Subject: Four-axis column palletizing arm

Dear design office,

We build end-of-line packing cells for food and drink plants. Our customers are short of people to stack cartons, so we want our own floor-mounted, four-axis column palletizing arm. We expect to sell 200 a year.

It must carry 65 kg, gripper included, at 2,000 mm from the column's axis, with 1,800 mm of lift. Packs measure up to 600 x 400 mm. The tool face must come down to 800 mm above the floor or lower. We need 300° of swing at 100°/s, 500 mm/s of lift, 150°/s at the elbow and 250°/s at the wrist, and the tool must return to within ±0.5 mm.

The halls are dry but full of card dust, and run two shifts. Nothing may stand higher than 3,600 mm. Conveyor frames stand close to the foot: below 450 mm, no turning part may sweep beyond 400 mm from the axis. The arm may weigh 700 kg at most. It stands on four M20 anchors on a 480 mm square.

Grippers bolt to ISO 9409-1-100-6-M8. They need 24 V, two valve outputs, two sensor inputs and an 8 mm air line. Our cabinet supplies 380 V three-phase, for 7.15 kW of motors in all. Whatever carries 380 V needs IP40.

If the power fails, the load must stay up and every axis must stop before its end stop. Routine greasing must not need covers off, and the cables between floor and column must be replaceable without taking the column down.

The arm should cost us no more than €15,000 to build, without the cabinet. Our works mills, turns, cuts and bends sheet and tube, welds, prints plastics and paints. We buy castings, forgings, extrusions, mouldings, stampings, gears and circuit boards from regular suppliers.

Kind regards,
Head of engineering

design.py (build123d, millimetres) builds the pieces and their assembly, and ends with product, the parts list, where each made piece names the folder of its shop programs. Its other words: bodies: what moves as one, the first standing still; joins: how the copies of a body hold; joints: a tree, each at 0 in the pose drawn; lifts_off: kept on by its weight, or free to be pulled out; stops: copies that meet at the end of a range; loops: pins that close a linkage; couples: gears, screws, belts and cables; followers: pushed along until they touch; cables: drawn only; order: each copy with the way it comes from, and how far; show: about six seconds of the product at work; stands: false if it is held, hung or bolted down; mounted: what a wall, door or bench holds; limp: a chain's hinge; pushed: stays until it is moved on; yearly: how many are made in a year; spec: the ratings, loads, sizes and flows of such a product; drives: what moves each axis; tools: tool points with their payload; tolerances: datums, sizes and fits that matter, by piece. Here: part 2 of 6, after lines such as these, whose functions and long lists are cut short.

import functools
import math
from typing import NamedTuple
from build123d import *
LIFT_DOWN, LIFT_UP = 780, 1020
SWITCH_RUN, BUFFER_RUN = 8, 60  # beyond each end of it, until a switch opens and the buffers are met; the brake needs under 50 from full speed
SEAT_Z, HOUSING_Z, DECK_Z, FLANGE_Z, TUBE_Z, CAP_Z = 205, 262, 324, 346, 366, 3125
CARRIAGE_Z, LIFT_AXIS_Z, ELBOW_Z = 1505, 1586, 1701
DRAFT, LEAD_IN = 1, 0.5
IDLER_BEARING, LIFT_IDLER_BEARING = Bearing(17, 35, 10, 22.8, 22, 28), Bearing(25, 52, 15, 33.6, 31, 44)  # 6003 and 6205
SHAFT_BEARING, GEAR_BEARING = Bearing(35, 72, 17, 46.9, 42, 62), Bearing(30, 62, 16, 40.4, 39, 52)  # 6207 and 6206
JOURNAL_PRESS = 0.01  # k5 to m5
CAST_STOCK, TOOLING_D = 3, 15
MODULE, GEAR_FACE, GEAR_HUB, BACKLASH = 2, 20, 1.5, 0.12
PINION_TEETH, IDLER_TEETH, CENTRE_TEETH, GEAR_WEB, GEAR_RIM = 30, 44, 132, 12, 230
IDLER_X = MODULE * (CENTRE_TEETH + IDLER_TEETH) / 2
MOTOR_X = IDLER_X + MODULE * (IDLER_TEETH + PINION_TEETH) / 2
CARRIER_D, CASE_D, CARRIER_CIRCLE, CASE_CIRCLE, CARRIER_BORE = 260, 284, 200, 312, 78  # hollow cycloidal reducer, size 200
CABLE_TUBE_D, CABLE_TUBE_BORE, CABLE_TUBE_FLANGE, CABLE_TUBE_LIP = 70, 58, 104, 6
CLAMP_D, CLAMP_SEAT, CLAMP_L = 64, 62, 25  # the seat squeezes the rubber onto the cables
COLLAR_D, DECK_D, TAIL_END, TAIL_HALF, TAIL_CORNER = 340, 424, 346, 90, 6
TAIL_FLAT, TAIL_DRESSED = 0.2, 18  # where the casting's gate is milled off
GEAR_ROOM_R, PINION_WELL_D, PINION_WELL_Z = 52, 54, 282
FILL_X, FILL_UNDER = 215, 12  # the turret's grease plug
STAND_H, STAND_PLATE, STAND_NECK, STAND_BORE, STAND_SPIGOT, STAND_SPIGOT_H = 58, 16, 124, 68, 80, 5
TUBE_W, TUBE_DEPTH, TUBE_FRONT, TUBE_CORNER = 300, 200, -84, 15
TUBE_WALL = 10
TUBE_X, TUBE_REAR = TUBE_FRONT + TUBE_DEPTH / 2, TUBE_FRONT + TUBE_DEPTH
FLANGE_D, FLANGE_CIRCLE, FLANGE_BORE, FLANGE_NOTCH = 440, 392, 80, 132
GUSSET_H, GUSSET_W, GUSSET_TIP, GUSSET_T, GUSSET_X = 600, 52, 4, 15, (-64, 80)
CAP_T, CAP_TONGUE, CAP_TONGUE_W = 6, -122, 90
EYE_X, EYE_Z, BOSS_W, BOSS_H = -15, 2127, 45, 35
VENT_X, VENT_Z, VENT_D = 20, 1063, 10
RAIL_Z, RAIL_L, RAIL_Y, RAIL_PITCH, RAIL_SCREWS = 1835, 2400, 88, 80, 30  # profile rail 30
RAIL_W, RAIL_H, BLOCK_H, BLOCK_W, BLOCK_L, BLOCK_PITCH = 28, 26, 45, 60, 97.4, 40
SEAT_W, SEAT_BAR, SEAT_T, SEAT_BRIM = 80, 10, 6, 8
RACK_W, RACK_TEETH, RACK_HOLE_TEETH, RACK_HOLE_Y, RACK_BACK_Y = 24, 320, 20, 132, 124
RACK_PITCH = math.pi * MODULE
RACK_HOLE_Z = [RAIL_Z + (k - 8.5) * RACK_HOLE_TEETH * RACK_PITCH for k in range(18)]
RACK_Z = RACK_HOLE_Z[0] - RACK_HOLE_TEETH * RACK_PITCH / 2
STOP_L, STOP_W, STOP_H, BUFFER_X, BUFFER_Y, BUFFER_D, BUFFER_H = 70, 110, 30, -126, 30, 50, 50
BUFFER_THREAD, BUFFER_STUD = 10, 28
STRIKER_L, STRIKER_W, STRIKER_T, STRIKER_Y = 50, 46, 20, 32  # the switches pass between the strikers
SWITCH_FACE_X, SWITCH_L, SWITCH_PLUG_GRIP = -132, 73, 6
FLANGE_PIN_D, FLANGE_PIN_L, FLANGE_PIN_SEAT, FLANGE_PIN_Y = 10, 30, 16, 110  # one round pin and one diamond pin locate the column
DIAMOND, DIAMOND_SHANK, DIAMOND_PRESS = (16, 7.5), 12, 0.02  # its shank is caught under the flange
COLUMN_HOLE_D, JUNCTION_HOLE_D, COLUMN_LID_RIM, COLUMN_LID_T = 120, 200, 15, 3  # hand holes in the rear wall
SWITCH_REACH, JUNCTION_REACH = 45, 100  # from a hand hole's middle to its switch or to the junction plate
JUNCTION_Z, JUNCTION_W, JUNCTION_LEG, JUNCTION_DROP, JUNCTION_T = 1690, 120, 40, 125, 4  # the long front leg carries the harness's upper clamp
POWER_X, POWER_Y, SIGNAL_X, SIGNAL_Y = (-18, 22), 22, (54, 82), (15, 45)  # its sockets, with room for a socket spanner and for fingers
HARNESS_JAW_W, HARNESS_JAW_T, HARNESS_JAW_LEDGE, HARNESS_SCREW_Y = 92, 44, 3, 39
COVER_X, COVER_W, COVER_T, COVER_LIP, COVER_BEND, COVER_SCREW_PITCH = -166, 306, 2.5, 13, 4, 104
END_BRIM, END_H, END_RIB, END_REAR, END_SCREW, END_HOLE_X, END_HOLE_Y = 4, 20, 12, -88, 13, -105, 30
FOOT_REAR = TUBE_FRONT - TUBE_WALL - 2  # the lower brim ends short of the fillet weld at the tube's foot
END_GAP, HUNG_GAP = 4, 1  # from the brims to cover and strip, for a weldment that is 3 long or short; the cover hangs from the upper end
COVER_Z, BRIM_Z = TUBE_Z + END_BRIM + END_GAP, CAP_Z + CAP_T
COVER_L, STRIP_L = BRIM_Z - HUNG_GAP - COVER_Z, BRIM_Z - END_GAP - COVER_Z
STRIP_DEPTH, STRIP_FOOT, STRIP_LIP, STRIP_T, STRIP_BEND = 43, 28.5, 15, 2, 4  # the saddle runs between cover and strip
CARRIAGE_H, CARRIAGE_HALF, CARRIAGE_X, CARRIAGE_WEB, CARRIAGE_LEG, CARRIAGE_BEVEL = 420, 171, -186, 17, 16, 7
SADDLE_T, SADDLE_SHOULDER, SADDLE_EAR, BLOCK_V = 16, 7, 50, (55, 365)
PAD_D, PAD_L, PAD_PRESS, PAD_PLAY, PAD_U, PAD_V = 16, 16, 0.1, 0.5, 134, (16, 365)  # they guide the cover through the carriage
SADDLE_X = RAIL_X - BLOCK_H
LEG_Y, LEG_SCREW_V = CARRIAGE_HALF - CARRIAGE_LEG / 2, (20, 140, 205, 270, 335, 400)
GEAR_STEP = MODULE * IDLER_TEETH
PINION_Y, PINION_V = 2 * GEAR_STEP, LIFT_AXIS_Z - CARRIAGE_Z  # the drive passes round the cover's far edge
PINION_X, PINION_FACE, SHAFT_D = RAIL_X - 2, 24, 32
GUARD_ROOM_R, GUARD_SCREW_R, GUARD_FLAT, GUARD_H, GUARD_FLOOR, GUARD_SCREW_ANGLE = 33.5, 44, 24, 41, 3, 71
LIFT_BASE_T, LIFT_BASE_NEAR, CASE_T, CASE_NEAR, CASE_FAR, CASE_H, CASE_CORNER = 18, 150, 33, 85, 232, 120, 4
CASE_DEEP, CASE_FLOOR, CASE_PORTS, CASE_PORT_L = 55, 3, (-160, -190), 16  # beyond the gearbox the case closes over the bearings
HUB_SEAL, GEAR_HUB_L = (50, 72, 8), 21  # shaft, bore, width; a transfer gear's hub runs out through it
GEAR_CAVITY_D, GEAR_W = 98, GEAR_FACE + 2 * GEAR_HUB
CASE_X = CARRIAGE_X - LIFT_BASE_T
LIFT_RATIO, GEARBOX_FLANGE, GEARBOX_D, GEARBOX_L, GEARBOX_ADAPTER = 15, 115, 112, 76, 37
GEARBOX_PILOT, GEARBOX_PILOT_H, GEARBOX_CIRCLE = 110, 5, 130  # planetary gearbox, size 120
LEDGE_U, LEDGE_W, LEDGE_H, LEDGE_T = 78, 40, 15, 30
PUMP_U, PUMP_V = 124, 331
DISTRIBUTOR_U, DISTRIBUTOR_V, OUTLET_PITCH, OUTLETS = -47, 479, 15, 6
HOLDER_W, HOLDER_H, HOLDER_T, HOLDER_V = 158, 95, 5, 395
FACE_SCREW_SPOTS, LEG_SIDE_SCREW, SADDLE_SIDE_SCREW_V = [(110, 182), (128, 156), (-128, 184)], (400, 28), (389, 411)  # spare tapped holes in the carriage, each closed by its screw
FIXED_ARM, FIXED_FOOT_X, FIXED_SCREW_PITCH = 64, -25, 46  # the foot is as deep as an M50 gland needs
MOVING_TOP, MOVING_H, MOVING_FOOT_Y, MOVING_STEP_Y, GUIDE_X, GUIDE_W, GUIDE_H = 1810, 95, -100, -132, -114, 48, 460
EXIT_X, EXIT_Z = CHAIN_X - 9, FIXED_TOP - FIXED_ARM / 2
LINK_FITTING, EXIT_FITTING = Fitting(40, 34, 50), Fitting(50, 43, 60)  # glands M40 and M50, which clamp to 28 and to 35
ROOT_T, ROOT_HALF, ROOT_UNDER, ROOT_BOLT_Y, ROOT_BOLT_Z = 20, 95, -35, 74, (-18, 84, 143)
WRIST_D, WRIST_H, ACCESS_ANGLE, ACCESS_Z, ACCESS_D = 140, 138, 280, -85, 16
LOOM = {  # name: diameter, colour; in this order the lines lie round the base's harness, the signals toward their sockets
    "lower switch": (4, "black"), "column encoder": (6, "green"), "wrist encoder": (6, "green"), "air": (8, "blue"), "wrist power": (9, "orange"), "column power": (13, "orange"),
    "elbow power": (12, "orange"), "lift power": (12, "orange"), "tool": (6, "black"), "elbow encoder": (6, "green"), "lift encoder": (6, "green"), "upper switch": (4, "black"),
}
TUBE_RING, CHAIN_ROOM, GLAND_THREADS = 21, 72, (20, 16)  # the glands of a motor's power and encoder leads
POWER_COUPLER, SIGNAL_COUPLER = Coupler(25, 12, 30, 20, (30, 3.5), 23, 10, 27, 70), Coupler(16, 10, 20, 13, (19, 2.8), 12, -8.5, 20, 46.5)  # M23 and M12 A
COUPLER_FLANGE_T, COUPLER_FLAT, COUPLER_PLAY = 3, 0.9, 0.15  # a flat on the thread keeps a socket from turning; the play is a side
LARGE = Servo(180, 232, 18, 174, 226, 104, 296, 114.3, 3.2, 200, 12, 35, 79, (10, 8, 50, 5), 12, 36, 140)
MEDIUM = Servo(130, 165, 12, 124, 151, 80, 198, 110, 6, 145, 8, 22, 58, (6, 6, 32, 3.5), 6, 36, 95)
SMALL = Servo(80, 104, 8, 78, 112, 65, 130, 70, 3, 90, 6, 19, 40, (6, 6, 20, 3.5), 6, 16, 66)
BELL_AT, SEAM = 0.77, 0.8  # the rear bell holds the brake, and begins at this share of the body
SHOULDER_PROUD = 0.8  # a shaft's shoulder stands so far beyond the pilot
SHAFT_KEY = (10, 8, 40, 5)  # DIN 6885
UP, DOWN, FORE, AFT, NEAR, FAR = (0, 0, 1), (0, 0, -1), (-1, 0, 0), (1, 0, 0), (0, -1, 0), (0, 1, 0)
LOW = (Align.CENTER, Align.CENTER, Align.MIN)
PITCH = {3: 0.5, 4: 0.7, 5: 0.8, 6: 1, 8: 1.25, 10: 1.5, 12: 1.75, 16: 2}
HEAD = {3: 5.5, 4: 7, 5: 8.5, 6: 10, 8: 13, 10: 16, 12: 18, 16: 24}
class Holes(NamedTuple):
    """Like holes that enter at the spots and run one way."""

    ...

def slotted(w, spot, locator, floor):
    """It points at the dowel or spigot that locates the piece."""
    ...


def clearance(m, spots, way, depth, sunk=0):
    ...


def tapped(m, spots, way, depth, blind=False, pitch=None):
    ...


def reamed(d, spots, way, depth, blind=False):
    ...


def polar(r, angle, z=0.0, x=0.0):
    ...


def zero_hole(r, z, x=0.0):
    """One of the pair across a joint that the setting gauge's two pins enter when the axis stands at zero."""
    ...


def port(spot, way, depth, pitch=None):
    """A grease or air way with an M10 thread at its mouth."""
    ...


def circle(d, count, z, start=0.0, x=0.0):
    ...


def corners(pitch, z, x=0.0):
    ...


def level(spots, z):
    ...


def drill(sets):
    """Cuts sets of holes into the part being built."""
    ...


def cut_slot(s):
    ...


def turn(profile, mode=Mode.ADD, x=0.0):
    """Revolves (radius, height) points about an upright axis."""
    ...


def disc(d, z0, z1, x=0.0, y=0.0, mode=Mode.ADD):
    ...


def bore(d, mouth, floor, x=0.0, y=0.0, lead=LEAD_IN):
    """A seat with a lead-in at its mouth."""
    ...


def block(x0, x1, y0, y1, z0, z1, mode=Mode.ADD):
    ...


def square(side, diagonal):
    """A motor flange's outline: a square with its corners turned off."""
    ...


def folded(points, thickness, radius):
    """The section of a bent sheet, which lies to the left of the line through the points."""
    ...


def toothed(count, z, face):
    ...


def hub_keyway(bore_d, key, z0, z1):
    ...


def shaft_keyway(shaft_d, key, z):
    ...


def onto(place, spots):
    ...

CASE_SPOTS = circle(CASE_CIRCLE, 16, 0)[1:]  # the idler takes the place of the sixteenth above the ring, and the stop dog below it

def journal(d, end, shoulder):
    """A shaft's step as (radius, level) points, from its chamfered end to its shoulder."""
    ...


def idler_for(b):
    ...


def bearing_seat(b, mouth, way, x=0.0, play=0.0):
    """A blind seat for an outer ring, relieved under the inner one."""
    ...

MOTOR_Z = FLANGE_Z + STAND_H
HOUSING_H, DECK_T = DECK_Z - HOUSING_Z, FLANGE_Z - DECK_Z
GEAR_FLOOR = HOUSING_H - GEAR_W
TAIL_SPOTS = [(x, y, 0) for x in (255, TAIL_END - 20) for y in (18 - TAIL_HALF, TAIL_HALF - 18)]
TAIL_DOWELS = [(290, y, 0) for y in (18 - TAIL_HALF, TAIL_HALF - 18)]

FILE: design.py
FLANGE_SPOTS = [polar(FLANGE_CIRCLE / 2, a) for a in (22.5, 45, 90, 180, 270, 315, 337.5)]
FLANGE_DOWELS = [(0, y, 0) for y in (-FLANGE_PIN_Y, FLANGE_PIN_Y)]
STAND_SPOTS = circle(98, 4, 0, 45)
TURRET_FILL = port((FILL_X, TAIL_HALF, HOUSING_H - FILL_UNDER), NEAR, TAIL_HALF - GEAR_ROOM_R)  # fresh grease passes from here down through the reducer
TURRET_DRAIN = port((MOTOR_X, 0, 0), UP, PINION_WELL_Z - HOUSING_Z)
HOUSING_ZERO = zero_hole(COLLAR_D / 2, 18)
HOUSING_HOLES = [TURRET_FILL, TURRET_DRAIN, clearance(10, level(CASE_SPOTS, HOUSING_H), DOWN, HOUSING_H), tapped(8, level(TAIL_SPOTS, HOUSING_H), DOWN, 16, blind=True), reamed(8, level(TAIL_DOWELS, HOUSING_H), DOWN, 16, blind=True)]
HOUSING_TOOLING = [Holes(level(CASE_SPOTS[1::4], z), way, TOOLING_D, 6, blind=True) for z, way in ((0, UP), (HOUSING_H, DOWN))]  # room for the screws that hold it on the mill
DECK_BOLTS = clearance(10, level(CASE_SPOTS, DECK_T), DOWN, DECK_T, sunk=11)
TAIL_SCREWS = clearance(8, level(TAIL_SPOTS, DECK_T), DOWN, DECK_T, sunk=9)
DECK_HOLES = [DECK_BOLTS, TAIL_SCREWS, tapped(16, level(FLANGE_SPOTS, DECK_T), DOWN, DECK_T), tapped(8, [(x + MOTOR_X, y, DECK_T) for x, y, _ in STAND_SPOTS], DOWN, DECK_T),
              reamed(8, level(TAIL_DOWELS[:1], DECK_T), DOWN, DECK_T),
              *(reamed(d, level([spot], DECK_T), DOWN, FLANGE_PIN_SEAT + 0.5, blind=True) for d, spot in zip((FLANGE_PIN_D, DIAMOND_SHANK), FLANGE_DOWELS))]
DECK_SLOT = slotted(8, TAIL_DOWELS[1], TAIL_DOWELS[0], 11)
TUBE_SEAL = (CABLE_TUBE_D, 90, 10)  # shaft, bore, width
DECK_WAY, GEAR_ROOM_X, BEARING_PLAY = CABLE_TUBE_D + 6, CASE_D / 2 - 20, 0.4


def turret_outline(d, grow=0.0):
    with BuildSketch() as outline:
        Circle(d / 2 + grow)
        with Locations((TAIL_END / 2, 0)):
            RectangleRounded(TAIL_END + 2 * grow, 2 * (TAIL_HALF + grow), TAIL_CORNER)
        fillet(outline.vertices().filter_by(lambda v: 0 < v.X < d / 2 and abs(v.Y) > 1), 12)
    return outline.sketch


def gear_room(r):
    with BuildSketch() as room:
        with Locations(((GEAR_ROOM_X + MOTOR_X) / 2, 0)):
            SlotCenterToCenter(MOTOR_X - GEAR_ROOM_X, 2 * r)
    return room.sketch


@functools.cache
def turret_housing_blank():
    """As cast, with stock on both faces, in the bore and in the gear room."""
    top = HOUSING_H + CAST_STOCK
    with BuildPart() as blank:
        extrude(Pos(0, 0, -CAST_STOCK) * turret_outline(COLLAR_D, 0.6), top + CAST_STOCK, taper=DRAFT)
        turn([(0, -CAST_STOCK), (CASE_D / 2 - CAST_STOCK - 1.5, -CAST_STOCK), (CASE_D / 2 - CAST_STOCK + 0.5, top), (0, top)], Mode.SUBTRACT)
        extrude(Pos(0, 0, top) * gear_room(GEAR_ROOM_R - CAST_STOCK), GEAR_FLOOR - HOUSING_H, taper=2 * DRAFT, mode=Mode.SUBTRACT)
    return blank.part


def make_turret_housing():
    with BuildPart() as housing:
        add(turret_housing_blank())
        block(-DECK_D, DECK_D, -DECK_D, DECK_D, 0, HOUSING_H, Mode.INTERSECT)
        block(TAIL_END + TAIL_FLAT, DECK_D, -DECK_D, DECK_D, 0, TAIL_DRESSED, Mode.SUBTRACT)
        bore(CASE_D, 0, HOUSING_H, lead=1)
        extrude(Pos(0, 0, GEAR_FLOOR) * gear_room(GEAR_ROOM_R), GEAR_W, mode=Mode.SUBTRACT)
        disc(PINION_WELL_D, PINION_WELL_Z - HOUSING_Z, GEAR_FLOOR, MOTOR_X, mode=Mode.SUBTRACT)
        bearing_seat(IDLER_BEARING, GEAR_FLOOR, -1, IDLER_X)
        drill([*HOUSING_HOLES, *HOUSING_TOOLING, HOUSING_ZERO])
    return housing.part


def make_turret_deck():
    with BuildPart() as deck:
        extrude(turret_outline(DECK_D), DECK_T)
        disc(DECK_WAY, 0, DECK_T, mode=Mode.SUBTRACT)
        bore(TUBE_SEAL[1], DECK_T, DECK_T - TUBE_SEAL[2] - 2, lead=1)
        bore(STAND_SPIGOT, DECK_T, 0, MOTOR_X)
        bearing_seat(IDLER_BEARING, 0, 1, IDLER_X, BEARING_PLAY)
        drill(DECK_HOLES)
        cut_slot(DECK_SLOT)
    return deck.part


STAND_RECESS = STAND_H - LARGE.pilot_h - 0.8
STAND_SCREWS = clearance(8, level(STAND_SPOTS, STAND_RECESS), DOWN, STAND_RECESS, sunk=9)
STAND_HOLES = [STAND_SCREWS, tapped(LARGE.screw, circle(LARGE.circle, 4, STAND_H, 45), DOWN, STAND_PLATE)]
STAND_VENT = port((0, STAND_NECK / 2, (STAND_H - STAND_PLATE) / 2), NEAR, (STAND_NECK - STAND_BORE) / 2, 1)
PILOT_PLAY = 0.02  # a side


def spigot(d, height, play=PILOT_PLAY):
    r = d / 2 - play
    turn([(0, 0), (r, 0), (r, LEAD_IN - height), (r - LEAD_IN, -height), (0, -height)])


def make_motor_stand():
    with BuildPart() as stand:
        extrude(Pos(0, 0, STAND_H) * square(LARGE.frame, LARGE.corner), -STAND_PLATE)
        disc(STAND_NECK, 0, STAND_H)
        spigot(STAND_SPIGOT, STAND_SPIGOT_H)
        bore(LARGE.pilot, STAND_H, STAND_RECESS)
        disc(STAND_BORE, -STAND_SPIGOT_H, STAND_H, mode=Mode.SUBTRACT)
        drill([*STAND_HOLES, STAND_VENT])
    return stand.part


# ================================================================ servo motors (flange on z = 0, shaft down, plugs on +x)
def servo_holes(s):
    return clearance(s.screw, circle(s.circle, 4, s.flange, 45), DOWN, s.flange)


def shaft_tap(m, z, way):
    return tapped(m, [(0, 0, z)], way, 2.5 * m + 4, blind=True)


def plug_mouths(s):
    """Where the power lead and the encoder lead leave, and which way."""
    cap_z = s.body_l + 0.45 * (s.length - s.body_l)
    if s is SMALL:
        return [((s.body / 2 + 8, y, z - 7), DOWN) for y, z in ((-10, s.plug_z), (10, cap_z + 2))]
    return [((s.body / 2 + 34, 0.6 * s.plug, s.plug_z), FAR), ((s.cap / 2 + 22, 0.5 * s.plug, cap_z), FAR)]


def motor_plug(mouth, wall_x, d):
    (x, y, z), way = mouth
    if way == DOWN:
        block(wall_x - 3, x + d / 2 - 1, y - d / 2, y + d / 2, z, z + d - 2)
        return
    block(wall_x - 3, wall_x + 6, -d / 2, d / 2, z - d / 2, z + d / 2)
    add(Solid.make_cylinder(0.36 * d, x - wall_x, Plane((wall_x, 0, z), z_dir=AFT)))
    barrel = Solid.make_cylinder(d / 2, y + 0.45 * d, Plane((x, y, z), z_dir=NEAR))
    add(barrel.fillet(0.2 * d, [barrel.edges().sort_by(Axis.Y)[0]]))


def servo_case(s):
    notch = s.circle / 2 / math.sqrt(2) - HEAD[s.screw] / 2 - s.frame / 40
    with BuildPart() as case:
        extrude(square(s.frame, s.corner), s.flange)
        with BuildSketch(Plane.XY.offset(s.flange)) as section:
            Rectangle(s.body, s.body)
            with GridLocations(2 * notch + s.body / 2, 2 * notch + s.body / 2, 2, 2):
                RectangleRounded(s.body / 2, s.body / 2, HEAD[s.screw] * 0.7, mode=Mode.SUBTRACT)
        extrude(amount=s.body_l - s.flange)
        chamfer(case.faces().sort_by(Axis.Z)[-1].edges(), s.frame / 90)
        with BuildSketch(Plane.XY.offset(BELL_AT * s.body_l)):  # the seam of the rear bell
            Rectangle(s.frame, s.frame)
            add(offset(section.sketch_local, -SEAM, kind=Kind.INTERSECTION, mode=Mode.PRIVATE), mode=Mode.SUBTRACT)
        extrude(amount=SEAM, mode=Mode.SUBTRACT)
        for x, y, z in corners((0.86 * s.body, 2 * notch - 0.14 * s.body), s.body_l):  # the heads of its tie screws
            disc(0.07 * s.body, z, z + 0.035 * s.body, x, y)
        spigot(s.pilot, s.pilot_h)
        motor_plug(plug_mouths(s)[0], s.body / 2, s.plug)
        disc(0.8 * s.body, s.flange + 4, s.body_l - 8, mode=Mode.SUBTRACT)
        disc(s.shaft + 8.2, -s.pilot_h, s.flange + 4, mode=Mode.SUBTRACT)
        disc(0.6 * s.shaft + 0.2, s.body_l - 8, s.body_l, mode=Mode.SUBTRACT)
        drill([servo_holes(s)])
    return case.part


def ring(outer_d, bore_d, z0, z1):
    with BuildPart() as piece:
        disc(outer_d, z0, z1)
        disc(bore_d, z0, z1, mode=Mode.SUBTRACT)
    return piece.part


def servo_winding(s):
    return ring(0.8 * s.body, 0.44 * s.body + 1, s.flange + 6, 0.74 * s.body_l)


def servo_brake(s):
    return ring(0.8 * s.body, 0.6 * s.shaft + 1, BELL_AT * s.body_l, s.body_l - 8)


def servo_key_z(s):
    return 4 + s.key[2] / 2 - s.shaft_l


def servo_rotor(s):
    r, shoulder = s.shaft / 2, -s.pilot_h - SHOULDER_PROUD
    with BuildPart() as rotor:
        turn([(0, -s.shaft_l), (r - 1, -s.shaft_l), (r, 1 - s.shaft_l), (r, shoulder), (r + 4, shoulder), (r + 4, s.flange + 12), (0.22 * s.body, s.flange + 12), (0.22 * s.body, 0.7 * s.body_l),
              (0.6 * r, 0.7 * s.body_l), (0.6 * r, s.body_l + 8), (0, s.body_l + 8)])
        shaft_keyway(s.shaft, s.key, servo_key_z(s))
        drill([shaft_tap(s.tap, -s.shaft_l, UP)] * (s is not SMALL))
    return rotor.part


def servo_encoder(s):
    r, step = s.cap / 2, s.length - 0.22 * (s.length - s.body_l)
    with BuildPart() as encoder:
        turn([(0.3 * s.shaft + 0.1, s.body_l), (r + s.cap / 40, s.body_l), (r + s.cap / 40, step), (r, step + 1), (r, s.length - 2), (r - 2, s.length), (0, s.length), (0, s.body_l + 9), (0.3 * s.shaft + 0.1, s.body_l + 9)])
        for x, y, z in circle(0.9 * s.cap, 4, s.body_l):  # the bosses of the cap's screws
            disc(0.3 * s.cap, z, step - 1, x, y)
        motor_plug(plug_mouths(s)[1], r, s.plug if s is SMALL else 0.78 * s.plug)
    return encoder.part


# ================================================================ column
TUBE_L = CAP_Z - TUBE_Z
RAIL_HOLE_Z = [RAIL_Z + (k - (RAIL_SCREWS - 1) / 2) * RAIL_PITCH for k in range(RAIL_SCREWS)]
STRIP_HOLE_Z = [RACK_HOLE_Z[k] for k in (0, 3, 7, 10, 14, 17)]
LIFT_RANGE = [-LIFT_DOWN - BUFFER_RUN, LIFT_UP + BUFFER_RUN]
BUFFER_Z = (CARRIAGE_Z + LIFT_RANGE[0] - STRIKER_T - BUFFER_H, CARRIAGE_Z + CARRIAGE_H + LIFT_RANGE[1] + STRIKER_T + BUFFER_H)
SWITCH_Z = (CARRIAGE_Z - LIFT_DOWN - SWITCH_RUN, CARRIAGE_Z + CARRIAGE_H + LIFT_UP + SWITCH_RUN)
COLUMN_MOTOR_PLACE = Pos(MOTOR_X, 0, MOTOR_Z) * Rot(0, 0, 90)
COLUMN_PLUGS = onto(COLUMN_MOTOR_PLACE, [mouth for mouth, _ in plug_mouths(LARGE)])
FIXED_SCREW_SPOTS = [(FIXED_FOOT_X + 8, EXIT_Z + side * FIXED_SCREW_PITCH / 2) for side in (-1, 1)]
COLUMN_HOLE_Z, JUNCTION_HOLE_Z = (SWITCH_Z[0] + SWITCH_REACH, SWITCH_Z[1] - SWITCH_REACH), JUNCTION_Z + JUNCTION_REACH
COLUMN_LID_HOLES, JUNCTION_LID_HOLES = (clearance(5, circle(d + COLUMN_LID_RIM, count, COLUMN_LID_T, 180 / count), DOWN, COLUMN_LID_T) for d, count in ((COLUMN_HOLE_D, 4), (JUNCTION_HOLE_D, 6)))
JUNCTION_REAR = TUBE_REAR - TUBE_WALL
JUNCTION_FIXING = tapped(6, [(JUNCTION_REAR, y, 9 - JUNCTION_LEG) for y in (-45, 0, 45)], FORE, JUNCTION_T)
JUNCTION_SCREWS = clearance(6, [(TUBE_REAR, y, JUNCTION_Z + z - TUBE_Z) for _, y, z in JUNCTION_FIXING.spots], FORE, TUBE_WALL)
HAND_HOLES = [Holes([(TUBE_REAR, 0, z - TUBE_Z) for z in levels], FORE, d, TUBE_WALL) for d, levels in ((COLUMN_HOLE_D, COLUMN_HOLE_Z), (JUNCTION_HOLE_D, [JUNCTION_HOLE_Z]))]
TUBE_HOLES = [
    JUNCTION_SCREWS,
    tapped(5, [(TUBE_REAR, u, z + v) for holes, lid in zip(HAND_HOLES, (COLUMN_LID_HOLES, JUNCTION_LID_HOLES)) for _, _, z in holes.spots for u, v, _ in lid.spots], FORE, TUBE_WALL),
    tapped(8, [(TUBE_FRONT, y, z - TUBE_Z) for y in (-RAIL_Y, RAIL_Y) for z in RAIL_HOLE_Z], AFT, TUBE_WALL),
    tapped(6, [(TUBE_FRONT, RACK_HOLE_Y, z - TUBE_Z) for z in RACK_HOLE_Z[:16]] + [(TUBE_FRONT, -RACK_HOLE_Y, z - TUBE_Z) for z in STRIP_HOLE_Z], AFT, TUBE_WALL),
    tapped(12, [(TUBE_FRONT, 0, z - TUBE_Z) for z in SWITCH_Z], AFT, TUBE_WALL, pitch=1),
    *(tapped(m, [(TUBE_REAR, y, z - TUBE_Z)], FORE, TUBE_WALL, pitch=1.5) for m, (_, y, z) in zip(GLAND_THREADS, COLUMN_PLUGS)),
    tapped(EXIT_FITTING.thread, [(EXIT_X, -TUBE_W / 2, EXIT_Z - TUBE_Z)], FAR, TUBE_WALL, pitch=1.5),
    tapped(6, [(x, -TUBE_W / 2, z - TUBE_Z) for x, z in FIXED_SCREW_SPOTS], FAR, TUBE_WALL),
    Holes([(VENT_X, -TUBE_W / 2, VENT_Z - TUBE_Z)], FAR, VENT_D, TUBE_WALL),
]


def make_column_tube():
    with BuildPart() as tube:
        with BuildSketch():
            with Locations((TUBE_X, 0)):
                RectangleRounded(TUBE_DEPTH, TUBE_W, TUBE_CORNER)
                RectangleRounded(TUBE_DEPTH - 2 * TUBE_WALL, TUBE_W - 2 * TUBE_WALL, TUBE_CORNER - TUBE_WALL, mode=Mode.SUBTRACT)
        extrude(amount=TUBE_L)
        drill(HAND_HOLES + TUBE_HOLES)
    return tube.part


def round_lid(hole_d, holes):
    with BuildPart() as lid:
        disc(hole_d + 2 * COLUMN_LID_RIM, 0, COLUMN_LID_T)
        drill([holes])
    return lid.part


def make_column_lid():
    return round_lid(COLUMN_HOLE_D, COLUMN_LID_HOLES)


def make_junction_lid():
    return round_lid(JUNCTION_HOLE_D, JUNCTION_LID_HOLES)


POWER_LINES = [name for name in LOOM if "power" in name]
SIGNAL_LINES = [name for name in LOOM if name not in (*POWER_LINES, "air")]
SPOTS_A_SIDE = [*((x, y) for y in SIGNAL_Y for x in SIGNAL_X[::-1]), *((x, POWER_Y) for x in POWER_X[::-1])]
JUNCTION_SPOTS = dict(zip(LOOM, [(x, side * y, 0) for side in (1, -1) for x, y in SPOTS_A_SIDE[::side]]))
JUNCTION_FRONT = -HARNESS_JAW_T - JUNCTION_T
JUNCTION_SECTION = [(JUNCTION_REAR, -JUNCTION_LEG), (JUNCTION_REAR, 0), (JUNCTION_FRONT, 0), (JUNCTION_FRONT, -JUNCTION_DROP)]
JUNCTION_TAPS = [JUNCTION_FIXING, tapped(14, [JUNCTION_SPOTS["air"]], DOWN, JUNCTION_T, pitch=1)]
HARNESS_JAW_H = HARNESS_JAW_LEDGE + CLAMP_L
HARNESS_JAW_HOLES = clearance(6, [(HARNESS_JAW_T, y, HARNESS_JAW_H / 2) for y in (-HARNESS_SCREW_Y, HARNESS_SCREW_Y)], FORE, HARNESS_JAW_T)
HARNESS_LEG_HOLES = clearance(6, [(JUNCTION_FRONT, y, z - JUNCTION_DROP) for _, y, z in HARNESS_JAW_HOLES.spots], AFT, JUNCTION_T)


def coupler_of(name):
    return POWER_COUPLER if name in POWER_LINES else SIGNAL_COUPLER


def flatted(c, play=0.0):
    with BuildSketch() as outline:
        Circle(c.thread / 2 + play)
        split(bisect_by=Plane.YZ.offset(c.thread / 2 - COUPLER_FLAT + play), keep=Keep.BOTTOM)
    return outline.sketch


def junction_blank():
    with BuildPart() as blank:
        extrude(Plane.XZ * folded(JUNCTION_SECTION, JUNCTION_T, JUNCTION_T), JUNCTION_W / 2, both=True)
        for name in (*POWER_LINES, *SIGNAL_LINES):
            extrude(Pos(JUNCTION_SPOTS[name]) * flatted(coupler_of(name), COUPLER_PLAY), -JUNCTION_T, mode=Mode.SUBTRACT)
        drill([HARNESS_LEG_HOLES])
    return blank.part


def make_junction_plate():
    """A shelf in the column that is wired on the bench: the base's harness hangs in the clamp on its front leg, and every other lead plugs in on top."""
    with BuildPart() as shelf:
        add(junction_blank())
        drill(JUNCTION_TAPS)
    return shelf.part


def make_harness_jaw():
    """Two of them close on each other, and so squeeze the rubber clamp, which stands on their ledge."""
    with BuildPart() as jaw:
        block(0, HARNESS_JAW_T, -HARNESS_JAW_W / 2, HARNESS_JAW_W / 2, 0, HARNESS_JAW_H)
        bore(CLAMP_SEAT, HARNESS_JAW_H, HARNESS_JAW_LEDGE)
        disc(CABLE_TUBE_BORE, 0, HARNESS_JAW_LEDGE, mode=Mode.SUBTRACT)
        drill([HARNESS_JAW_HOLES])
    return jaw.part


def panel_socket(c):
    with BuildPart() as socket:
        disc(0.7 * c.flange, -c.tail, 0)
        disc(c.flange, -COUPLER_FLANGE_T, 0)
        extrude(flatted(c), c.face)
        disc(c.mate, *sorted((c.face, c.face + c.mate_l)), mode=Mode.ADD if c.mate_l > 0 else Mode.SUBTRACT)
    return socket.part


def cable_plug(c):
    r = c.plug_d / 2
    with BuildPart() as plug:
        turn([(0, 0), (r, 0), (r, 0.3 * c.plug_l), (r - 1, 0.3 * c.plug_l), (r - 1, c.plug_l - 4), (r - 3, c.plug_l), (0, c.plug_l)])
        disc(c.mate, *sorted((0, c.mate_l)), mode=Mode.SUBTRACT if c.mate_l > 0 else Mode.ADD)
    return plug.part


FLANGE_T = TUBE_Z - FLANGE_Z
END_SPOTS = [(END_HOLE_X, y, 0) for y in (-END_HOLE_Y, END_HOLE_Y)]
FLANGE_BOLTS = clearance(16, level(FLANGE_SPOTS, FLANGE_T), DOWN, FLANGE_T)
FLANGE_HOLES = [clearance(16, FLANGE_SPOTS, UP, FLANGE_T), reamed(FLANGE_PIN_D, FLANGE_DOWELS, UP, FLANGE_T)._replace(lead=1), tapped(6, END_SPOTS, UP, FLANGE_T)]  # all from the finished face


def make_column_flange():
    with BuildPart() as flange:
        with BuildSketch():
            Circle(FLANGE_D / 2)
            Circle(FLANGE_BORE / 2, mode=Mode.SUBTRACT)
            with Locations((MOTOR_X, 0)):
                Circle(FLANGE_NOTCH / 2, mode=Mode.SUBTRACT)
        extrude(amount=FLANGE_T)
        drill(FLANGE_HOLES)
    return flange.part

def make_diamond_pin():
    """Its head bears on two narrow lands, which clock the column and leave the pins' pitch free."""
    length, width = DIAMOND
    with BuildPart() as pin:
        add(dowel(FLANGE_PIN_D, FLANGE_PIN_L))
        with BuildSketch(Plane.XY.offset(FLANGE_PIN_SEAT)):
            Circle(FLANGE_PIN_D)
            Polygon((length / 2, 0), (0, width / 2), (-length / 2, 0), (0, -width / 2), align=None, mode=Mode.SUBTRACT)
        extrude(amount=FLANGE_PIN_L - FLANGE_PIN_SEAT, mode=Mode.SUBTRACT)
        add(dowel(DIAMOND_SHANK + DIAMOND_PRESS, FLANGE_PIN_SEAT))
    return pin.part


def make_gusset():
    with BuildPart() as gusset:
        with BuildSketch():
            Polygon((10, 0), (GUSSET_W, 0), (GUSSET_TIP, GUSSET_H), (0, GUSSET_H), (0, 10), align=None)  # the clipped corner clears the tube's weld
        extrude(amount=GUSSET_T)
    return gusset.part


CAP_HOLES = [tapped(6, level(END_SPOTS, CAP_T), DOWN, CAP_T)]


def make_column_cap():
    with BuildPart() as cap:
        with BuildSketch():
            with Locations((TUBE_X, 0)):
                RectangleRounded(TUBE_DEPTH, TUBE_W, TUBE_CORNER)
            with Locations((CAP_TONGUE / 2, 0)):
                RectangleRounded(-CAP_TONGUE, CAP_TONGUE_W, 6)
        extrude(amount=CAP_T)
        drill(CAP_HOLES)
    return cap.part


SEAT_EDGE, SEAT_RIB = -RAIL_W / 2 - SEAT_BRIM, (RAIL_W / 2, RACK_BACK_Y - RAIL_Y)
SEAT_HOLES = [tapped(8, [(z - RAIL_Z, 0, SEAT_T) for z in RAIL_HOLE_Z], DOWN, SEAT_T), tapped(6, [(z - RAIL_Z, RACK_HOLE_Y - RAIL_Y, SEAT_T) for z in RACK_HOLE_Z], DOWN, SEAT_T)]


def make_rail_seat():
    """The rail lies against one side of its rib and the rack against the other, which sets the depth of the mesh."""
    with BuildPart() as seat:
        block(-RAIL_L / 2, RAIL_L / 2, SEAT_EDGE, SEAT_EDGE + SEAT_W, 0, SEAT_T)
        block(-RAIL_L / 2, RAIL_L / 2, *SEAT_RIB, SEAT_T, SEAT_BAR)
        drill(SEAT_HOLES)
    return seat.part


BOSS_HOLES = [tapped(16, [(0, 0, BOSS_H)], DOWN, BOSS_H)]
STOP_HOLES = [tapped(BUFFER_THREAD, [(TUBE_FRONT - BUFFER_X, y, 0) for y in (-BUFFER_Y, BUFFER_Y)], DOWN, STOP_H)]


def make_eye_boss():
    with BuildPart() as boss:
        Box(BOSS_W, BOSS_W, BOSS_H, align=LOW)
        drill(BOSS_HOLES)
    return boss.part


def make_stop_block():
    with BuildPart() as stop:
        block(0, STOP_L, -STOP_W / 2, STOP_W / 2, -STOP_H, 0)
        drill(STOP_HOLES)
    return stop.part


def make_eye_bolt():  # DIN 580 M16
    with BuildPart() as bolt:
        turn([(0, -27), (6.8, -27), (8, -25.8), (8, 0), (17.5, 0), (17.5, 5.4), (4, 12), (0, 12)])
        with Locations(Location((0, 0, 30.5), (90, 0, 0))):
            Torus(24.5, 7)
    return bolt.part


def make_buffer_stud():
    r = BUFFER_THREAD / 2
    with BuildPart() as stud:
        turn([(0, -BUFFER_STUD), (r - 0.6, -BUFFER_STUD), (r, 0.6 - BUFFER_STUD), (r, 0), (BUFFER_D / 2, 0), (BUFFER_D / 2, 2), (0, 2)])
    return stud.part


def make_buffer_rubber():
    with BuildPart() as rubber:
        disc(BUFFER_D, 2, BUFFER_H)
        fillet(rubber.edges().sort_by(Axis.Z)[-1], 3)
    return rubber.part


def make_travel_switch():
    with BuildPart() as switch:
        disc(12, -SWITCH_L, 0)
        chamfer(switch.edges().filter_by(GeomType.CIRCLE), LEAD_IN)
    return switch.part


SWITCH_PLUG_MOUTH = (0, 30, -12)


def make_switch_plug():
    with BuildPart() as plug:
        disc(15, -20, SWITCH_PLUG_GRIP)
        disc(12, 0, SWITCH_PLUG_GRIP, mode=Mode.SUBTRACT)
        add(Solid.make_cylinder(5, SWITCH_PLUG_MOUTH[1], Plane(SWITCH_PLUG_MOUTH, z_dir=NEAR)))
    return plug.part


def rail_section(play):
    w, waist, h = RAIL_W / 2 + play, 10.25 + play, RAIL_H
    side = [(w, -play), (w, 0.45 * h), (waist, 0.58 * h), (waist, 0.68 * h), (w, 0.8 * h), (w, 0.95 * h + play), (w - 0.05 * h, h + play)]
    return Face(Wire.make_polygon([(0, y, z) for y, z in side] + [(0, -y, z) for y, z in side[::-1]]))


RAIL_HOLES = Holes([(z - RAIL_Z, 0, RAIL_H) for z in RAIL_HOLE_Z], DOWN, 9, RAIL_H, head=14, sunk=12)
BLOCK_TAPS = [Holes(corners((BLOCK_PITCH, BLOCK_PITCH), BLOCK_H), DOWN, 6.8, 10, True, 8, 10, PITCH[8])]


def make_rail():
    with BuildPart() as rail:
        extrude(rail_section(0), RAIL_L / 2, both=True)
        drill([RAIL_HOLES])
    return rail.part


def make_rail_block():
    with BuildPart() as slider:
        block(-35, 35, -BLOCK_W / 2, BLOCK_W / 2, 6, BLOCK_H)
        block(-BLOCK_L / 2, BLOCK_L / 2, 1 - BLOCK_W / 2, BLOCK_W / 2 - 1, 6, BLOCK_H - 2)  # end caps and wipers
        extrude(rail_section(0.15), BLOCK_L / 2, both=True, mode=Mode.SUBTRACT)
        drill(BLOCK_TAPS)
    return slider.part


RACK_HOLES = clearance(6, [(-RACK_HOLE_Y, z - RACK_Z, RACK_W) for z in RACK_HOLE_Z[:16]], DOWN, RACK_W, sunk=7)


def make_rack():
    line, slope = RACK_BACK_Y + RACK_W - MODULE, math.tan(math.radians(20))
    points = [(-RACK_BACK_Y, 0), (1.25 * MODULE - line, 0)]
    for k in range(RACK_TEETH):
        for height, side in ((-1.25, -1), (1, -1), (1, 1), (-1.25, 1)):
            points.append((-line - height * MODULE, (k + 0.5) * RACK_PITCH + side * (RACK_PITCH / 4 - height * MODULE * slope)))
    points += [(1.25 * MODULE - line, RACK_TEETH * RACK_PITCH), (-RACK_BACK_Y, RACK_TEETH * RACK_PITCH)]
    with BuildPart() as rack:
        with BuildSketch():
            Polygon(*points[::-1], align=None)
        extrude(amount=RACK_W, dir=UP)
        drill([RACK_HOLES])
    return rack.part


COVER_SCREW_Y = (-COVER_SCREW_PITCH, 0, COVER_SCREW_PITCH)
COVER_SECTION = [(-COVER_W / 2, COVER_LIP), (-COVER_W / 2, 0), (COVER_W / 2, 0), (COVER_W / 2, COVER_LIP)]
COVER_HOLES, COVER_SLOTS = (clearance(5, [(z - COVER_Z, y, 0) for y in COVER_SCREW_Y], UP, COVER_T) for z in (BRIM_Z + END_BRIM - END_SCREW, TUBE_Z + END_SCREW))


def make_cover():
    """Hangs by the round holes at its top; the screws at its foot stand in open slots."""
    with BuildPart() as cover:
        extrude(Plane.YZ * folded(COVER_SECTION, COVER_T, COVER_BEND), COVER_L)
        drill([COVER_HOLES])
        with BuildSketch():
            with Locations(*((0, y) for y in COVER_SCREW_Y)):
                SlotCenterToCenter(2 * (COVER_SLOTS.spots[0][0] + END_GAP), COVER_SLOTS.d)
        extrude(amount=COVER_T, mode=Mode.SUBTRACT)
    return cover.part


STRIP_SECTION = [(0, STRIP_FOOT), (0, 0), (STRIP_DEPTH, 0), (STRIP_DEPTH, STRIP_LIP)]
STRIP_HOLES = clearance(6, [(COVER_Z + STRIP_L - z, STRIP_T, COVER_W / 2 - RACK_HOLE_Y) for z in STRIP_HOLE_Z], NEAR, STRIP_T)


def make_side_strip():
    with BuildPart() as strip:
        extrude(Plane.YZ * folded(STRIP_SECTION, STRIP_T, STRIP_BEND), STRIP_L)
        drill([STRIP_HOLES])
    return strip.part


END_FRONT, END_HALF, RIB_HALF = COVER_X - END_BRIM, COVER_W / 2 + END_BRIM, COVER_W / 2 - 7
END_FIXING = clearance(6, END_SPOTS, UP, END_BRIM)
END_TAPS = tapped(5, [(COVER_X + COVER_T, y, END_SCREW) for y in COVER_SCREW_Y], AFT, END_RIB)


def cover_end_outline(rear):
    with BuildSketch() as outline:
        with Locations(((END_FRONT + rear) / 2, 0)):
            RectangleRounded(rear - END_FRONT, 2 * END_HALF, 8)
    return outline.sketch


def cover_end_to(rear):
    with BuildPart() as end:
        extrude(cover_end_outline(rear), END_BRIM)
        block(COVER_X + COVER_T, COVER_X + COVER_T + END_RIB, -RIB_HALF, RIB_HALF, END_BRIM, END_H)
        drill([END_FIXING, END_TAPS])
    return end.part


def make_cover_end():
    return cover_end_to(END_REAR)


def make_cover_foot():
    return cover_end_to(FOOT_REAR)


# ================================================================ carriage (seen from the front: x to the right, y up, z toward the arm)
BLOCK_SPOTS = [(u, v) for u in (RAIL_Y, -RAIL_Y) for v in BLOCK_V]
LEG_SPOTS = [(u, v, 0) for u in (-LEG_Y, LEG_Y) for v in LEG_SCREW_V]
LEG_DOWELS = [(LEG_Y, 80, 0), (-LEG_Y, 368, 0)]
BLOCK_SCREWS = clearance(8, [(u + a, v + b, z) for u, v in BLOCK_SPOTS for a, b, z in corners((BLOCK_PITCH, BLOCK_PITCH), SADDLE_T)], DOWN, SADDLE_T, sunk=8.5)
SHOULDER_U, SADDLE_DEEP = -RAIL_Y - BLOCK_W / 2, SADDLE_T + SADDLE_SHOULDER
NEAR_LEG_SCREWS = clearance(8, [(LEG_Y, v, 0) for v in LEG_SCREW_V], UP, SADDLE_T)
FAR_LEG_SCREWS = clearance(8, [(-LEG_Y, v, -SADDLE_SHOULDER) for v in LEG_SCREW_V], UP, SADDLE_DEEP)
SADDLE_TOOLING = Holes([(u, v, SADDLE_T) for u in (-130, 130) for v in (140, 290)], DOWN, TOOLING_D, SADDLE_DEEP)  # for holding it on the mill
GUARD_SCREWS = clearance(4, [polar(GUARD_SCREW_R, angle) for angle in (GUARD_SCREW_ANGLE, 180, -GUARD_SCREW_ANGLE)], UP, GUARD_H)
BEARING_SEAT_W = PINION_X - SADDLE_X - SADDLE_SHOULDER  # along the pinion shaft, from its toothed end
GUARD_GREASE_WAY = Holes([(0, SADDLE_EAR, GUARD_H - BEARING_SEAT_W + PINION_FACE / 2)], NEAR, 4, SADDLE_EAR - GUARD_ROOM_R)
STRIKER_HOLES = clearance(6, [(0, y, STRIKER_T) for y in (-13, 13)], DOWN, STRIKER_T, sunk=7)
PAD_SPOTS = [(u, v, 0) for u in (-PAD_U, PAD_U) for v in PAD_V]
SADDLE_PAD_FLOOR = SADDLE_X - COVER_X - COVER_T - PAD_PLAY - PAD_L
SADDLE_SIDE_TAPS = tapped(5, [(CARRIAGE_HALF, v, SADDLE_T / 2) for v in SADDLE_SIDE_SCREW_V], FORE, 10, blind=True)
SADDLE_HOLES = [SADDLE_SIDE_TAPS, BLOCK_SCREWS, NEAR_LEG_SCREWS, FAR_LEG_SCREWS, SADDLE_TOOLING, reamed(8, level(LEG_DOWELS, SADDLE_T), DOWN, SADDLE_DEEP),
                tapped(4, [(u - PINION_Y, v + PINION_V, -SADDLE_SHOULDER) for u, v, _ in GUARD_SCREWS.spots], UP, 11, blind=True),
                *(tapped(6, [(u + y, v, SADDLE_T / 2) for u in (-STRIKER_Y, STRIKER_Y) for _, y, _ in STRIKER_HOLES.spots], way, 14, blind=True) for v, way in ((0, FAR), (CARRIAGE_H, NEAR)))]


def saddle_outline():
    with BuildSketch() as outline:
        with Locations((0, CARRIAGE_H / 2)):
            RectangleRounded(2 * CARRIAGE_HALF, CARRIAGE_H, 4)
        with Locations((-PINION_Y, PINION_V)):
            Circle(SADDLE_EAR)
    return outline.sketch


def make_saddle():
    """Its shoulder lies against the far blocks, and so places the pinion's bearing from the rail."""
    with BuildPart() as saddle:
        extrude(Pos(0, 0, -SADDLE_SHOULDER) * saddle_outline(), SADDLE_DEEP)
        block(SHOULDER_U, CARRIAGE_HALF, 0, CARRIAGE_H, -SADDLE_SHOULDER, 0, Mode.SUBTRACT)
        bore(SHAFT_BEARING.d, -SADDLE_SHOULDER, SHAFT_BEARING.w - SADDLE_SHOULDER, -PINION_Y, PINION_V)
        disc(SHAFT_BEARING.relief, 0, SADDLE_T, -PINION_Y, PINION_V, Mode.SUBTRACT)
        for u, v, _ in PAD_SPOTS:
            bore(PAD_D, SADDLE_T, SADDLE_PAD_FLOOR, u, v)
        drill(SADDLE_HOLES)
    return saddle.part


def make_striker():
    """Meets a buffer with its whole face."""
    with BuildPart() as striker:
        block(-SADDLE_T / 2, STRIKER_L - SADDLE_T / 2, -STRIKER_W / 2, STRIKER_W / 2, 0, STRIKER_T)
        drill([STRIKER_HOLES])
    return striker.part


PAD_R, PAD_NOSE = (PAD_D + PAD_PRESS) / 2, 1.5


def make_cover_pad():
    with BuildPart() as pad:
        turn([(0, 0), (PAD_R - LEAD_IN, 0), (PAD_R, LEAD_IN), (PAD_R, PAD_L - PAD_NOSE), (PAD_R - PAD_NOSE, PAD_L), (0, PAD_L)])
    return pad.part


def guard_outline():
    with BuildSketch() as outline:
        Circle(SADDLE_EAR)
        split(bisect_by=Plane.YZ.offset(GUARD_FLAT), keep=Keep.BOTTOM)
    return outline.sketch


def make_pinion_guard():
    """A cup behind the saddle that keeps fingers from the mesh, drops grease on the pinion and holds the shaft's bearing in its seat."""
    with BuildPart() as guard:
        extrude(guard_outline(), GUARD_H)
        disc(2 * GUARD_ROOM_R, GUARD_FLOOR, GUARD_H, mode=Mode.SUBTRACT)
        drill([GUARD_SCREWS, GUARD_GREASE_WAY])
    return guard.part


PLATE_T = SADDLE_X - SADDLE_T - CARRIAGE_X
LINK_V = ELBOW_Z - CARRIAGE_Z
LINK_DOWELS = [(-ROOT_BOLT_Y, 14), (ROOT_BOLT_Y, 14)]
LIFT_DOWELS = [(74, 0, 0), (-1.5 * GEAR_STEP, -46, 0)]
LIFT_BASE_SPOTS = [(u, v, 0) for u in (-44, -122) for v in (-30, 30)]
LIFT_BASE_EARS = [(118, v, 0) for v in (-40, 0, 40)]
LEDGE_V = PINION_V - CASE_H / 2 - LEDGE_H / 2
LEDGE_HOLES = clearance(5, [(u, 0, LEDGE_T) for u in (-11, 11)], DOWN, LEDGE_T, sunk=5.5)
PUMP_EAR_HOLES = clearance(6, [(u, -11, 4) for u in (-13, 13)], DOWN, 4)
PUMP_BODY_HOLES = clearance(6, [(u, 70, 50) for u in (2, 22)], DOWN, 50)
HOLDER_HOLES = clearance(6, [(u, 12 - HOLDER_H / 2, HOLDER_T) for u in (10 - HOLDER_W / 2, HOLDER_W / 2 - 10)], DOWN, HOLDER_T)
MOVING_FOOT_SPOTS = [(MOVING_FOOT_Y - 12, z) for z in (-20, 20 - MOVING_H)]


def on_front(spots, u=0.0, v=0.0):
    return [(a + u, b + v, PLATE_T) for a, b, *_ in spots]


PLATE_TOOLING = Holes(on_front([(u, v) for u in (-50, 50) for v in (PINION_V - 45, LINK_V + 115)]), DOWN, TOOLING_D, CARRIAGE_WEB)  # for holding it on the mill
FACE_TAPS, LEG_SIDE_TAP = tapped(6, on_front(FACE_SCREW_SPOTS), DOWN, CARRIAGE_WEB), tapped(5, [(CARRIAGE_HALF, *LEG_SIDE_SCREW)], FORE, 10, blind=True)
ROOT_PINS = on_front(LINK_DOWELS, v=LINK_V)
PLATE_FRONT_HOLES = [
    PLATE_TOOLING,
    FACE_TAPS,
    LEG_SIDE_TAP,
    tapped(10, on_front([(y, z) for y in (-ROOT_BOLT_Y, ROOT_BOLT_Y) for z in ROOT_BOLT_Z], v=LINK_V), DOWN, CARRIAGE_WEB),
    reamed(8, ROOT_PINS[:1] + on_front(LIFT_DOWELS, v=PINION_V), DOWN, CARRIAGE_WEB),
    tapped(8, on_front(LIFT_BASE_EARS, v=PINION_V), DOWN, CARRIAGE_WEB),
    tapped(6, on_front(LIFT_BASE_SPOTS, v=PINION_V) + on_front(PUMP_EAR_HOLES.spots + PUMP_BODY_HOLES.spots, PUMP_U, PUMP_V) + on_front(HOLDER_HOLES.spots, DISTRIBUTOR_U, HOLDER_V + HOLDER_H / 2)
           + on_front([(-y, z) for y, z in MOVING_FOOT_SPOTS], v=MOVING_TOP - CARRIAGE_Z), DOWN, CARRIAGE_WEB),
    tapped(5, on_front(LEDGE_HOLES.spots, LEDGE_U, LEDGE_V), DOWN, CARRIAGE_WEB),
]
PLATE_REAR_HOLES = [tapped(8, LEG_SPOTS, UP, 16, blind=True), reamed(8, LEG_DOWELS[:1], UP, 14, blind=True)]
LEG_SLOT, ROOT_SLOT = slotted(8, LEG_DOWELS[1], LEG_DOWELS[0], 12), slotted(8, ROOT_PINS[1], ROOT_PINS[0], PLATE_T - 12)
HUB_WAY, PLATE_PAD_FLOOR = HUB_SEAL[0] + 4, SADDLE_X - SADDLE_T - COVER_X + PAD_PLAY + PAD_L


def make_carriage_plate():
    """A shallow channel whose legs reach round the cover's edges to the saddle."""
    with BuildPart() as channel:
        block(-CARRIAGE_HALF, CARRIAGE_HALF, 0, CARRIAGE_H, 0, PLATE_T)
        chamfer(channel.edges().filter_by(Axis.Y).group_by(Axis.Z)[-1], CARRIAGE_BEVEL)
        block(CARRIAGE_LEG - CARRIAGE_HALF, CARRIAGE_HALF - CARRIAGE_LEG, 0, CARRIAGE_H, 0, PLATE_T - CARRIAGE_WEB, Mode.SUBTRACT)
        for u in (0, -PINION_Y):
            disc(HUB_WAY, 0, PLATE_T, u, PINION_V, Mode.SUBTRACT)
        for u, v, _ in PAD_SPOTS:
            bore(PAD_D, PLATE_T - CARRIAGE_WEB, PLATE_PAD_FLOOR, u, v)
        drill(PLATE_FRONT_HOLES + PLATE_REAR_HOLES)
        cut_slot(LEG_SLOT)
        cut_slot(ROOT_SLOT)
    return channel.part


TRANSFER_L, GEAR_SEAT_W, SLEEVE_W = GEAR_HUB_L + GEAR_W, PINION_X - CASE_X - GEAR_HUB_L, BEARING_SEAT_W + SHAFT_BEARING.w
SHAFT_L = GEAR_SEAT_W + TRANSFER_L + GEAR_BEARING.w - 0.5
SHAFT_STEPS = [(GEAR_BEARING.bore + JOURNAL_PRESS, SHAFT_L, SHAFT_L - GEAR_BEARING.w), (SHAFT_D, SHAFT_L - GEAR_BEARING.w, SLEEVE_W - 0.5),
               (SHAFT_BEARING.bore + JOURNAL_PRESS, SLEEVE_W - 0.5, BEARING_SEAT_W)]  # diameter, end, shoulder
SHAFT_COLLAR = [(SHAFT_BEARING.collar / 2, BEARING_SEAT_W), (SHAFT_BEARING.collar / 2, PINION_FACE)]
SHAFT_TAP = tapped(8, [(0, 0, SHAFT_L)], DOWN, 18, blind=True)
SLEEVE_L, SLEEVE_D, SLEEVE_BORE = GEAR_SEAT_W - SLEEVE_W, SHAFT_BEARING.collar - 1, SHAFT_D + 0.1


def make_pinion_shaft():
    with BuildPart() as shaft:
        toothed(PINION_TEETH, 0, PINION_FACE)
        turn([(0, SHAFT_L), *(point for step in SHAFT_STEPS for point in journal(*step)), *SHAFT_COLLAR, (0, PINION_FACE)])
        shaft_keyway(SHAFT_D, SHAFT_KEY, GEAR_SEAT_W + TRANSFER_L / 2)
        drill([SHAFT_TAP])
    return shaft.part


def make_shaft_sleeve():
    with BuildPart() as sleeve:
        disc(SLEEVE_D, 0, SLEEVE_L)
        bore(SLEEVE_BORE, SLEEVE_L, 0)
    return sleeve.part


TRANSFER_TEETH, HUB_LEAD = (GEAR_HUB_L + GEAR_HUB, TRANSFER_L - GEAR_HUB), 1.5


def make_transfer_gear():
    """Its long hub gives the key its length, and is the seal's track."""
    r, boss_r = HUB_SEAL[0] / 2, GEAR_BEARING.collar / 2
    with BuildPart() as gear:
        toothed(IDLER_TEETH, TRANSFER_TEETH[0], GEAR_FACE)
        turn([(0, 0), (r - HUB_LEAD, 0), (r, HUB_LEAD), (r, TRANSFER_TEETH[1]), (boss_r, TRANSFER_TEETH[1]), (boss_r, TRANSFER_L), (0, TRANSFER_L)])
        for mouth in (0, TRANSFER_L):
            bore(SHAFT_D, mouth, TRANSFER_L / 2)
        hub_keyway(SHAFT_D, SHAFT_KEY, 0, TRANSFER_L)
    return gear.part


def make_lift_idler():
    return idler_for(LIFT_IDLER_BEARING)


CASE_SCREW_SPOTS = [(74, -22, 0), (74, 22, 0), (-1.5 * GEAR_STEP, 46, 0), (14 - CASE_FAR, -46, 0), (14 - CASE_FAR, 46, 0)]
LIFT_BASE_SCREWS = clearance(6, level(LIFT_BASE_SPOTS, LIFT_BASE_T), DOWN, LIFT_BASE_T, sunk=6.5)
LIFT_EAR_SCREWS = clearance(8, level(LIFT_BASE_EARS, LIFT_BASE_T), DOWN, LIFT_BASE_T)
LIFT_BASE_HOLES = [LIFT_BASE_SCREWS, LIFT_EAR_SCREWS, tapped(6, level(CASE_SCREW_SPOTS, LIFT_BASE_T), DOWN, LIFT_BASE_T), reamed(8, level(LIFT_DOWELS[1:], LIFT_BASE_T), DOWN, LIFT_BASE_T)]
SLOT_RELIEF_D, SLOT_RELIEF_H = 12, 7  # behind the base's slot, so that a short cutter finishes it
LIFT_BASE_SLOT = slotted(8, *level(LIFT_DOWELS, LIFT_BASE_T), SLOT_RELIEF_H)
CASE_STEP_U = -GEARBOX_FLANGE / 2 - 1
CASE_SCREWS = [clearance(6, level(spots, top), DOWN, top, sunk=top - 26) for spots, top in ((CASE_SCREW_SPOTS[:2], CASE_T), (CASE_SCREW_SPOTS[2:], CASE_DEEP))]
CASE_FILL = tapped(8, [(CASE_PORTS[0], CASE_H / 2, GEAR_W / 2)], NEAR, CASE_PORT_L, pitch=1)
CASE_VENT = tapped(10, [(CASE_PORTS[1], CASE_H / 2, GEAR_W / 2)], NEAR, CASE_PORT_L, pitch=1)
CASE_DRAIN = tapped(10, [(CASE_PORTS[1], -CASE_H / 2, GEAR_W / 2)], FAR, CASE_PORT_L)
GEARBOX_SCREWS = clearance(8, circle(GEARBOX_CIRCLE, 4, 0, 45), UP, CASE_T, sunk=9)
CASE_SIDE_TAPS = tapped(6, [(CASE_NEAR, v, w) for v in (-40, 40) for w in (9, CASE_T - 9)], FORE, 8, blind=True)
CASE_DOWEL, CASE_SLOT = reamed(8, LIFT_DOWELS[1:], UP, 12, blind=True), slotted(8, *LIFT_DOWELS, 12)


def lift_outline(near):
    with BuildSketch() as outline:
        with Locations(((near - CASE_FAR) / 2, 0)):
            RectangleRounded(near + CASE_FAR, CASE_H, CASE_CORNER)
    return outline.sketch


def make_lift_base():
    with BuildPart() as base:
        extrude(lift_outline(LIFT_BASE_NEAR), LIFT_BASE_T)
        for u in (0, -PINION_Y):
            disc(HUB_WAY, 0, LIFT_BASE_T, u, mode=Mode.SUBTRACT)
            bore(HUB_SEAL[1], LIFT_BASE_T, LIFT_BASE_T - HUB_SEAL[2], u, lead=1)
        bearing_seat(LIFT_IDLER_BEARING, LIFT_BASE_T, -1, -GEAR_STEP)
        drill(LIFT_BASE_HOLES)
        disc(SLOT_RELIEF_D, 0, SLOT_RELIEF_H, *LIFT_DOWELS[0][:2], Mode.SUBTRACT)
        cut_slot(LIFT_BASE_SLOT)
    return base.part


def make_gear_case():
    """Closed by the base, its two seals and the gearbox, and half filled with fluid grease."""
    with BuildPart() as case:
        extrude(lift_outline(CASE_NEAR), CASE_DEEP)
        block(CASE_STEP_U, CASE_NEAR, -CASE_H / 2, CASE_H / 2, CASE_T, CASE_DEEP, Mode.SUBTRACT)
        disc(GEAR_CAVITY_D, 0, CASE_T, mode=Mode.SUBTRACT)
        for u in (-GEAR_STEP, -PINION_Y):
            disc(GEAR_CAVITY_D, 0, GEAR_W, u, mode=Mode.SUBTRACT)
        bore(GEARBOX_PILOT, CASE_T, CASE_T - GEARBOX_PILOT_H - 0.5)
        bearing_seat(LIFT_IDLER_BEARING, GEAR_W, 1, -GEAR_STEP, BEARING_PLAY)
        bearing_seat(GEAR_BEARING, GEAR_W, 1, -PINION_Y, BEARING_PLAY)
        disc(GEAR_BEARING.relief, GEAR_W, CASE_DEEP - CASE_FLOOR, -PINION_Y, mode=Mode.SUBTRACT)
        drill([*CASE_SCREWS, GEARBOX_SCREWS, CASE_SIDE_TAPS, CASE_DOWEL, CASE_FILL, CASE_VENT, CASE_DRAIN])
        cut_slot(CASE_SLOT)
    return case.part


def make_grease_nipple():  # DIN 71412 A M8x1
    with BuildPart() as nipple:
        turn([(0, -5.5), (4, -5.5), (4, 0), (2.4, 0), (2.4, 5), (3.25, 6.5), (3.25, 8), (2, 10.5), (0, 10.5)])
        with BuildSketch():
            RegularPolygon(4.5, 6, major_radius=False)
        extrude(amount=3)
    return nipple.part


def make_drive_ledge():
    with BuildPart() as ledge:
        Box(LEDGE_W, LEDGE_H, LEDGE_T, align=LOW)
        drill([LEDGE_HOLES])
    return ledge.part


GEARBOX_TAPS = [tapped(8, circle(GEARBOX_CIRCLE, 4, 0, 45), UP, 18, blind=True)]
GEARBOX_TOP = GEARBOX_L + GEARBOX_ADAPTER
GEARBOX_ADAPTER_TAPS = [tapped(MEDIUM.screw, circle(MEDIUM.circle, 4, GEARBOX_TOP, 45), DOWN, 22, blind=True)]
OUTPUT_END = 0.5 - CASE_T - GEAR_HUB_L
GEARBOX_SHAFT_TAP = tapped(8, [(0, 0, OUTPUT_END)], UP, 18, blind=True)


def hub_tap(s, hub_d, z):
    """For the set screw that keeps an input hub on its motor's shaft."""
    return tapped(6, [polar(hub_d / 2, ACCESS_ANGLE, z)], polar(-1, ACCESS_ANGLE), (hub_d - s.shaft) / 2 + 1)


def way_to(tap, d):
    return Holes([tuple(Vector(tap.spots[0]) + Vector(tap.way))], polar(1, ACCESS_ANGLE), 8, d / 2)


LIFT_HUB_D, WRIST_HUB_D, HUB_SCREW_L = 42, 40, 8
LIFT_HUB_TAP, WRIST_HUB_TAP = hub_tap(MEDIUM, LIFT_HUB_D, GEARBOX_L + 12), hub_tap(SMALL, WRIST_HUB_D, WRIST_H + ACCESS_Z + 3)
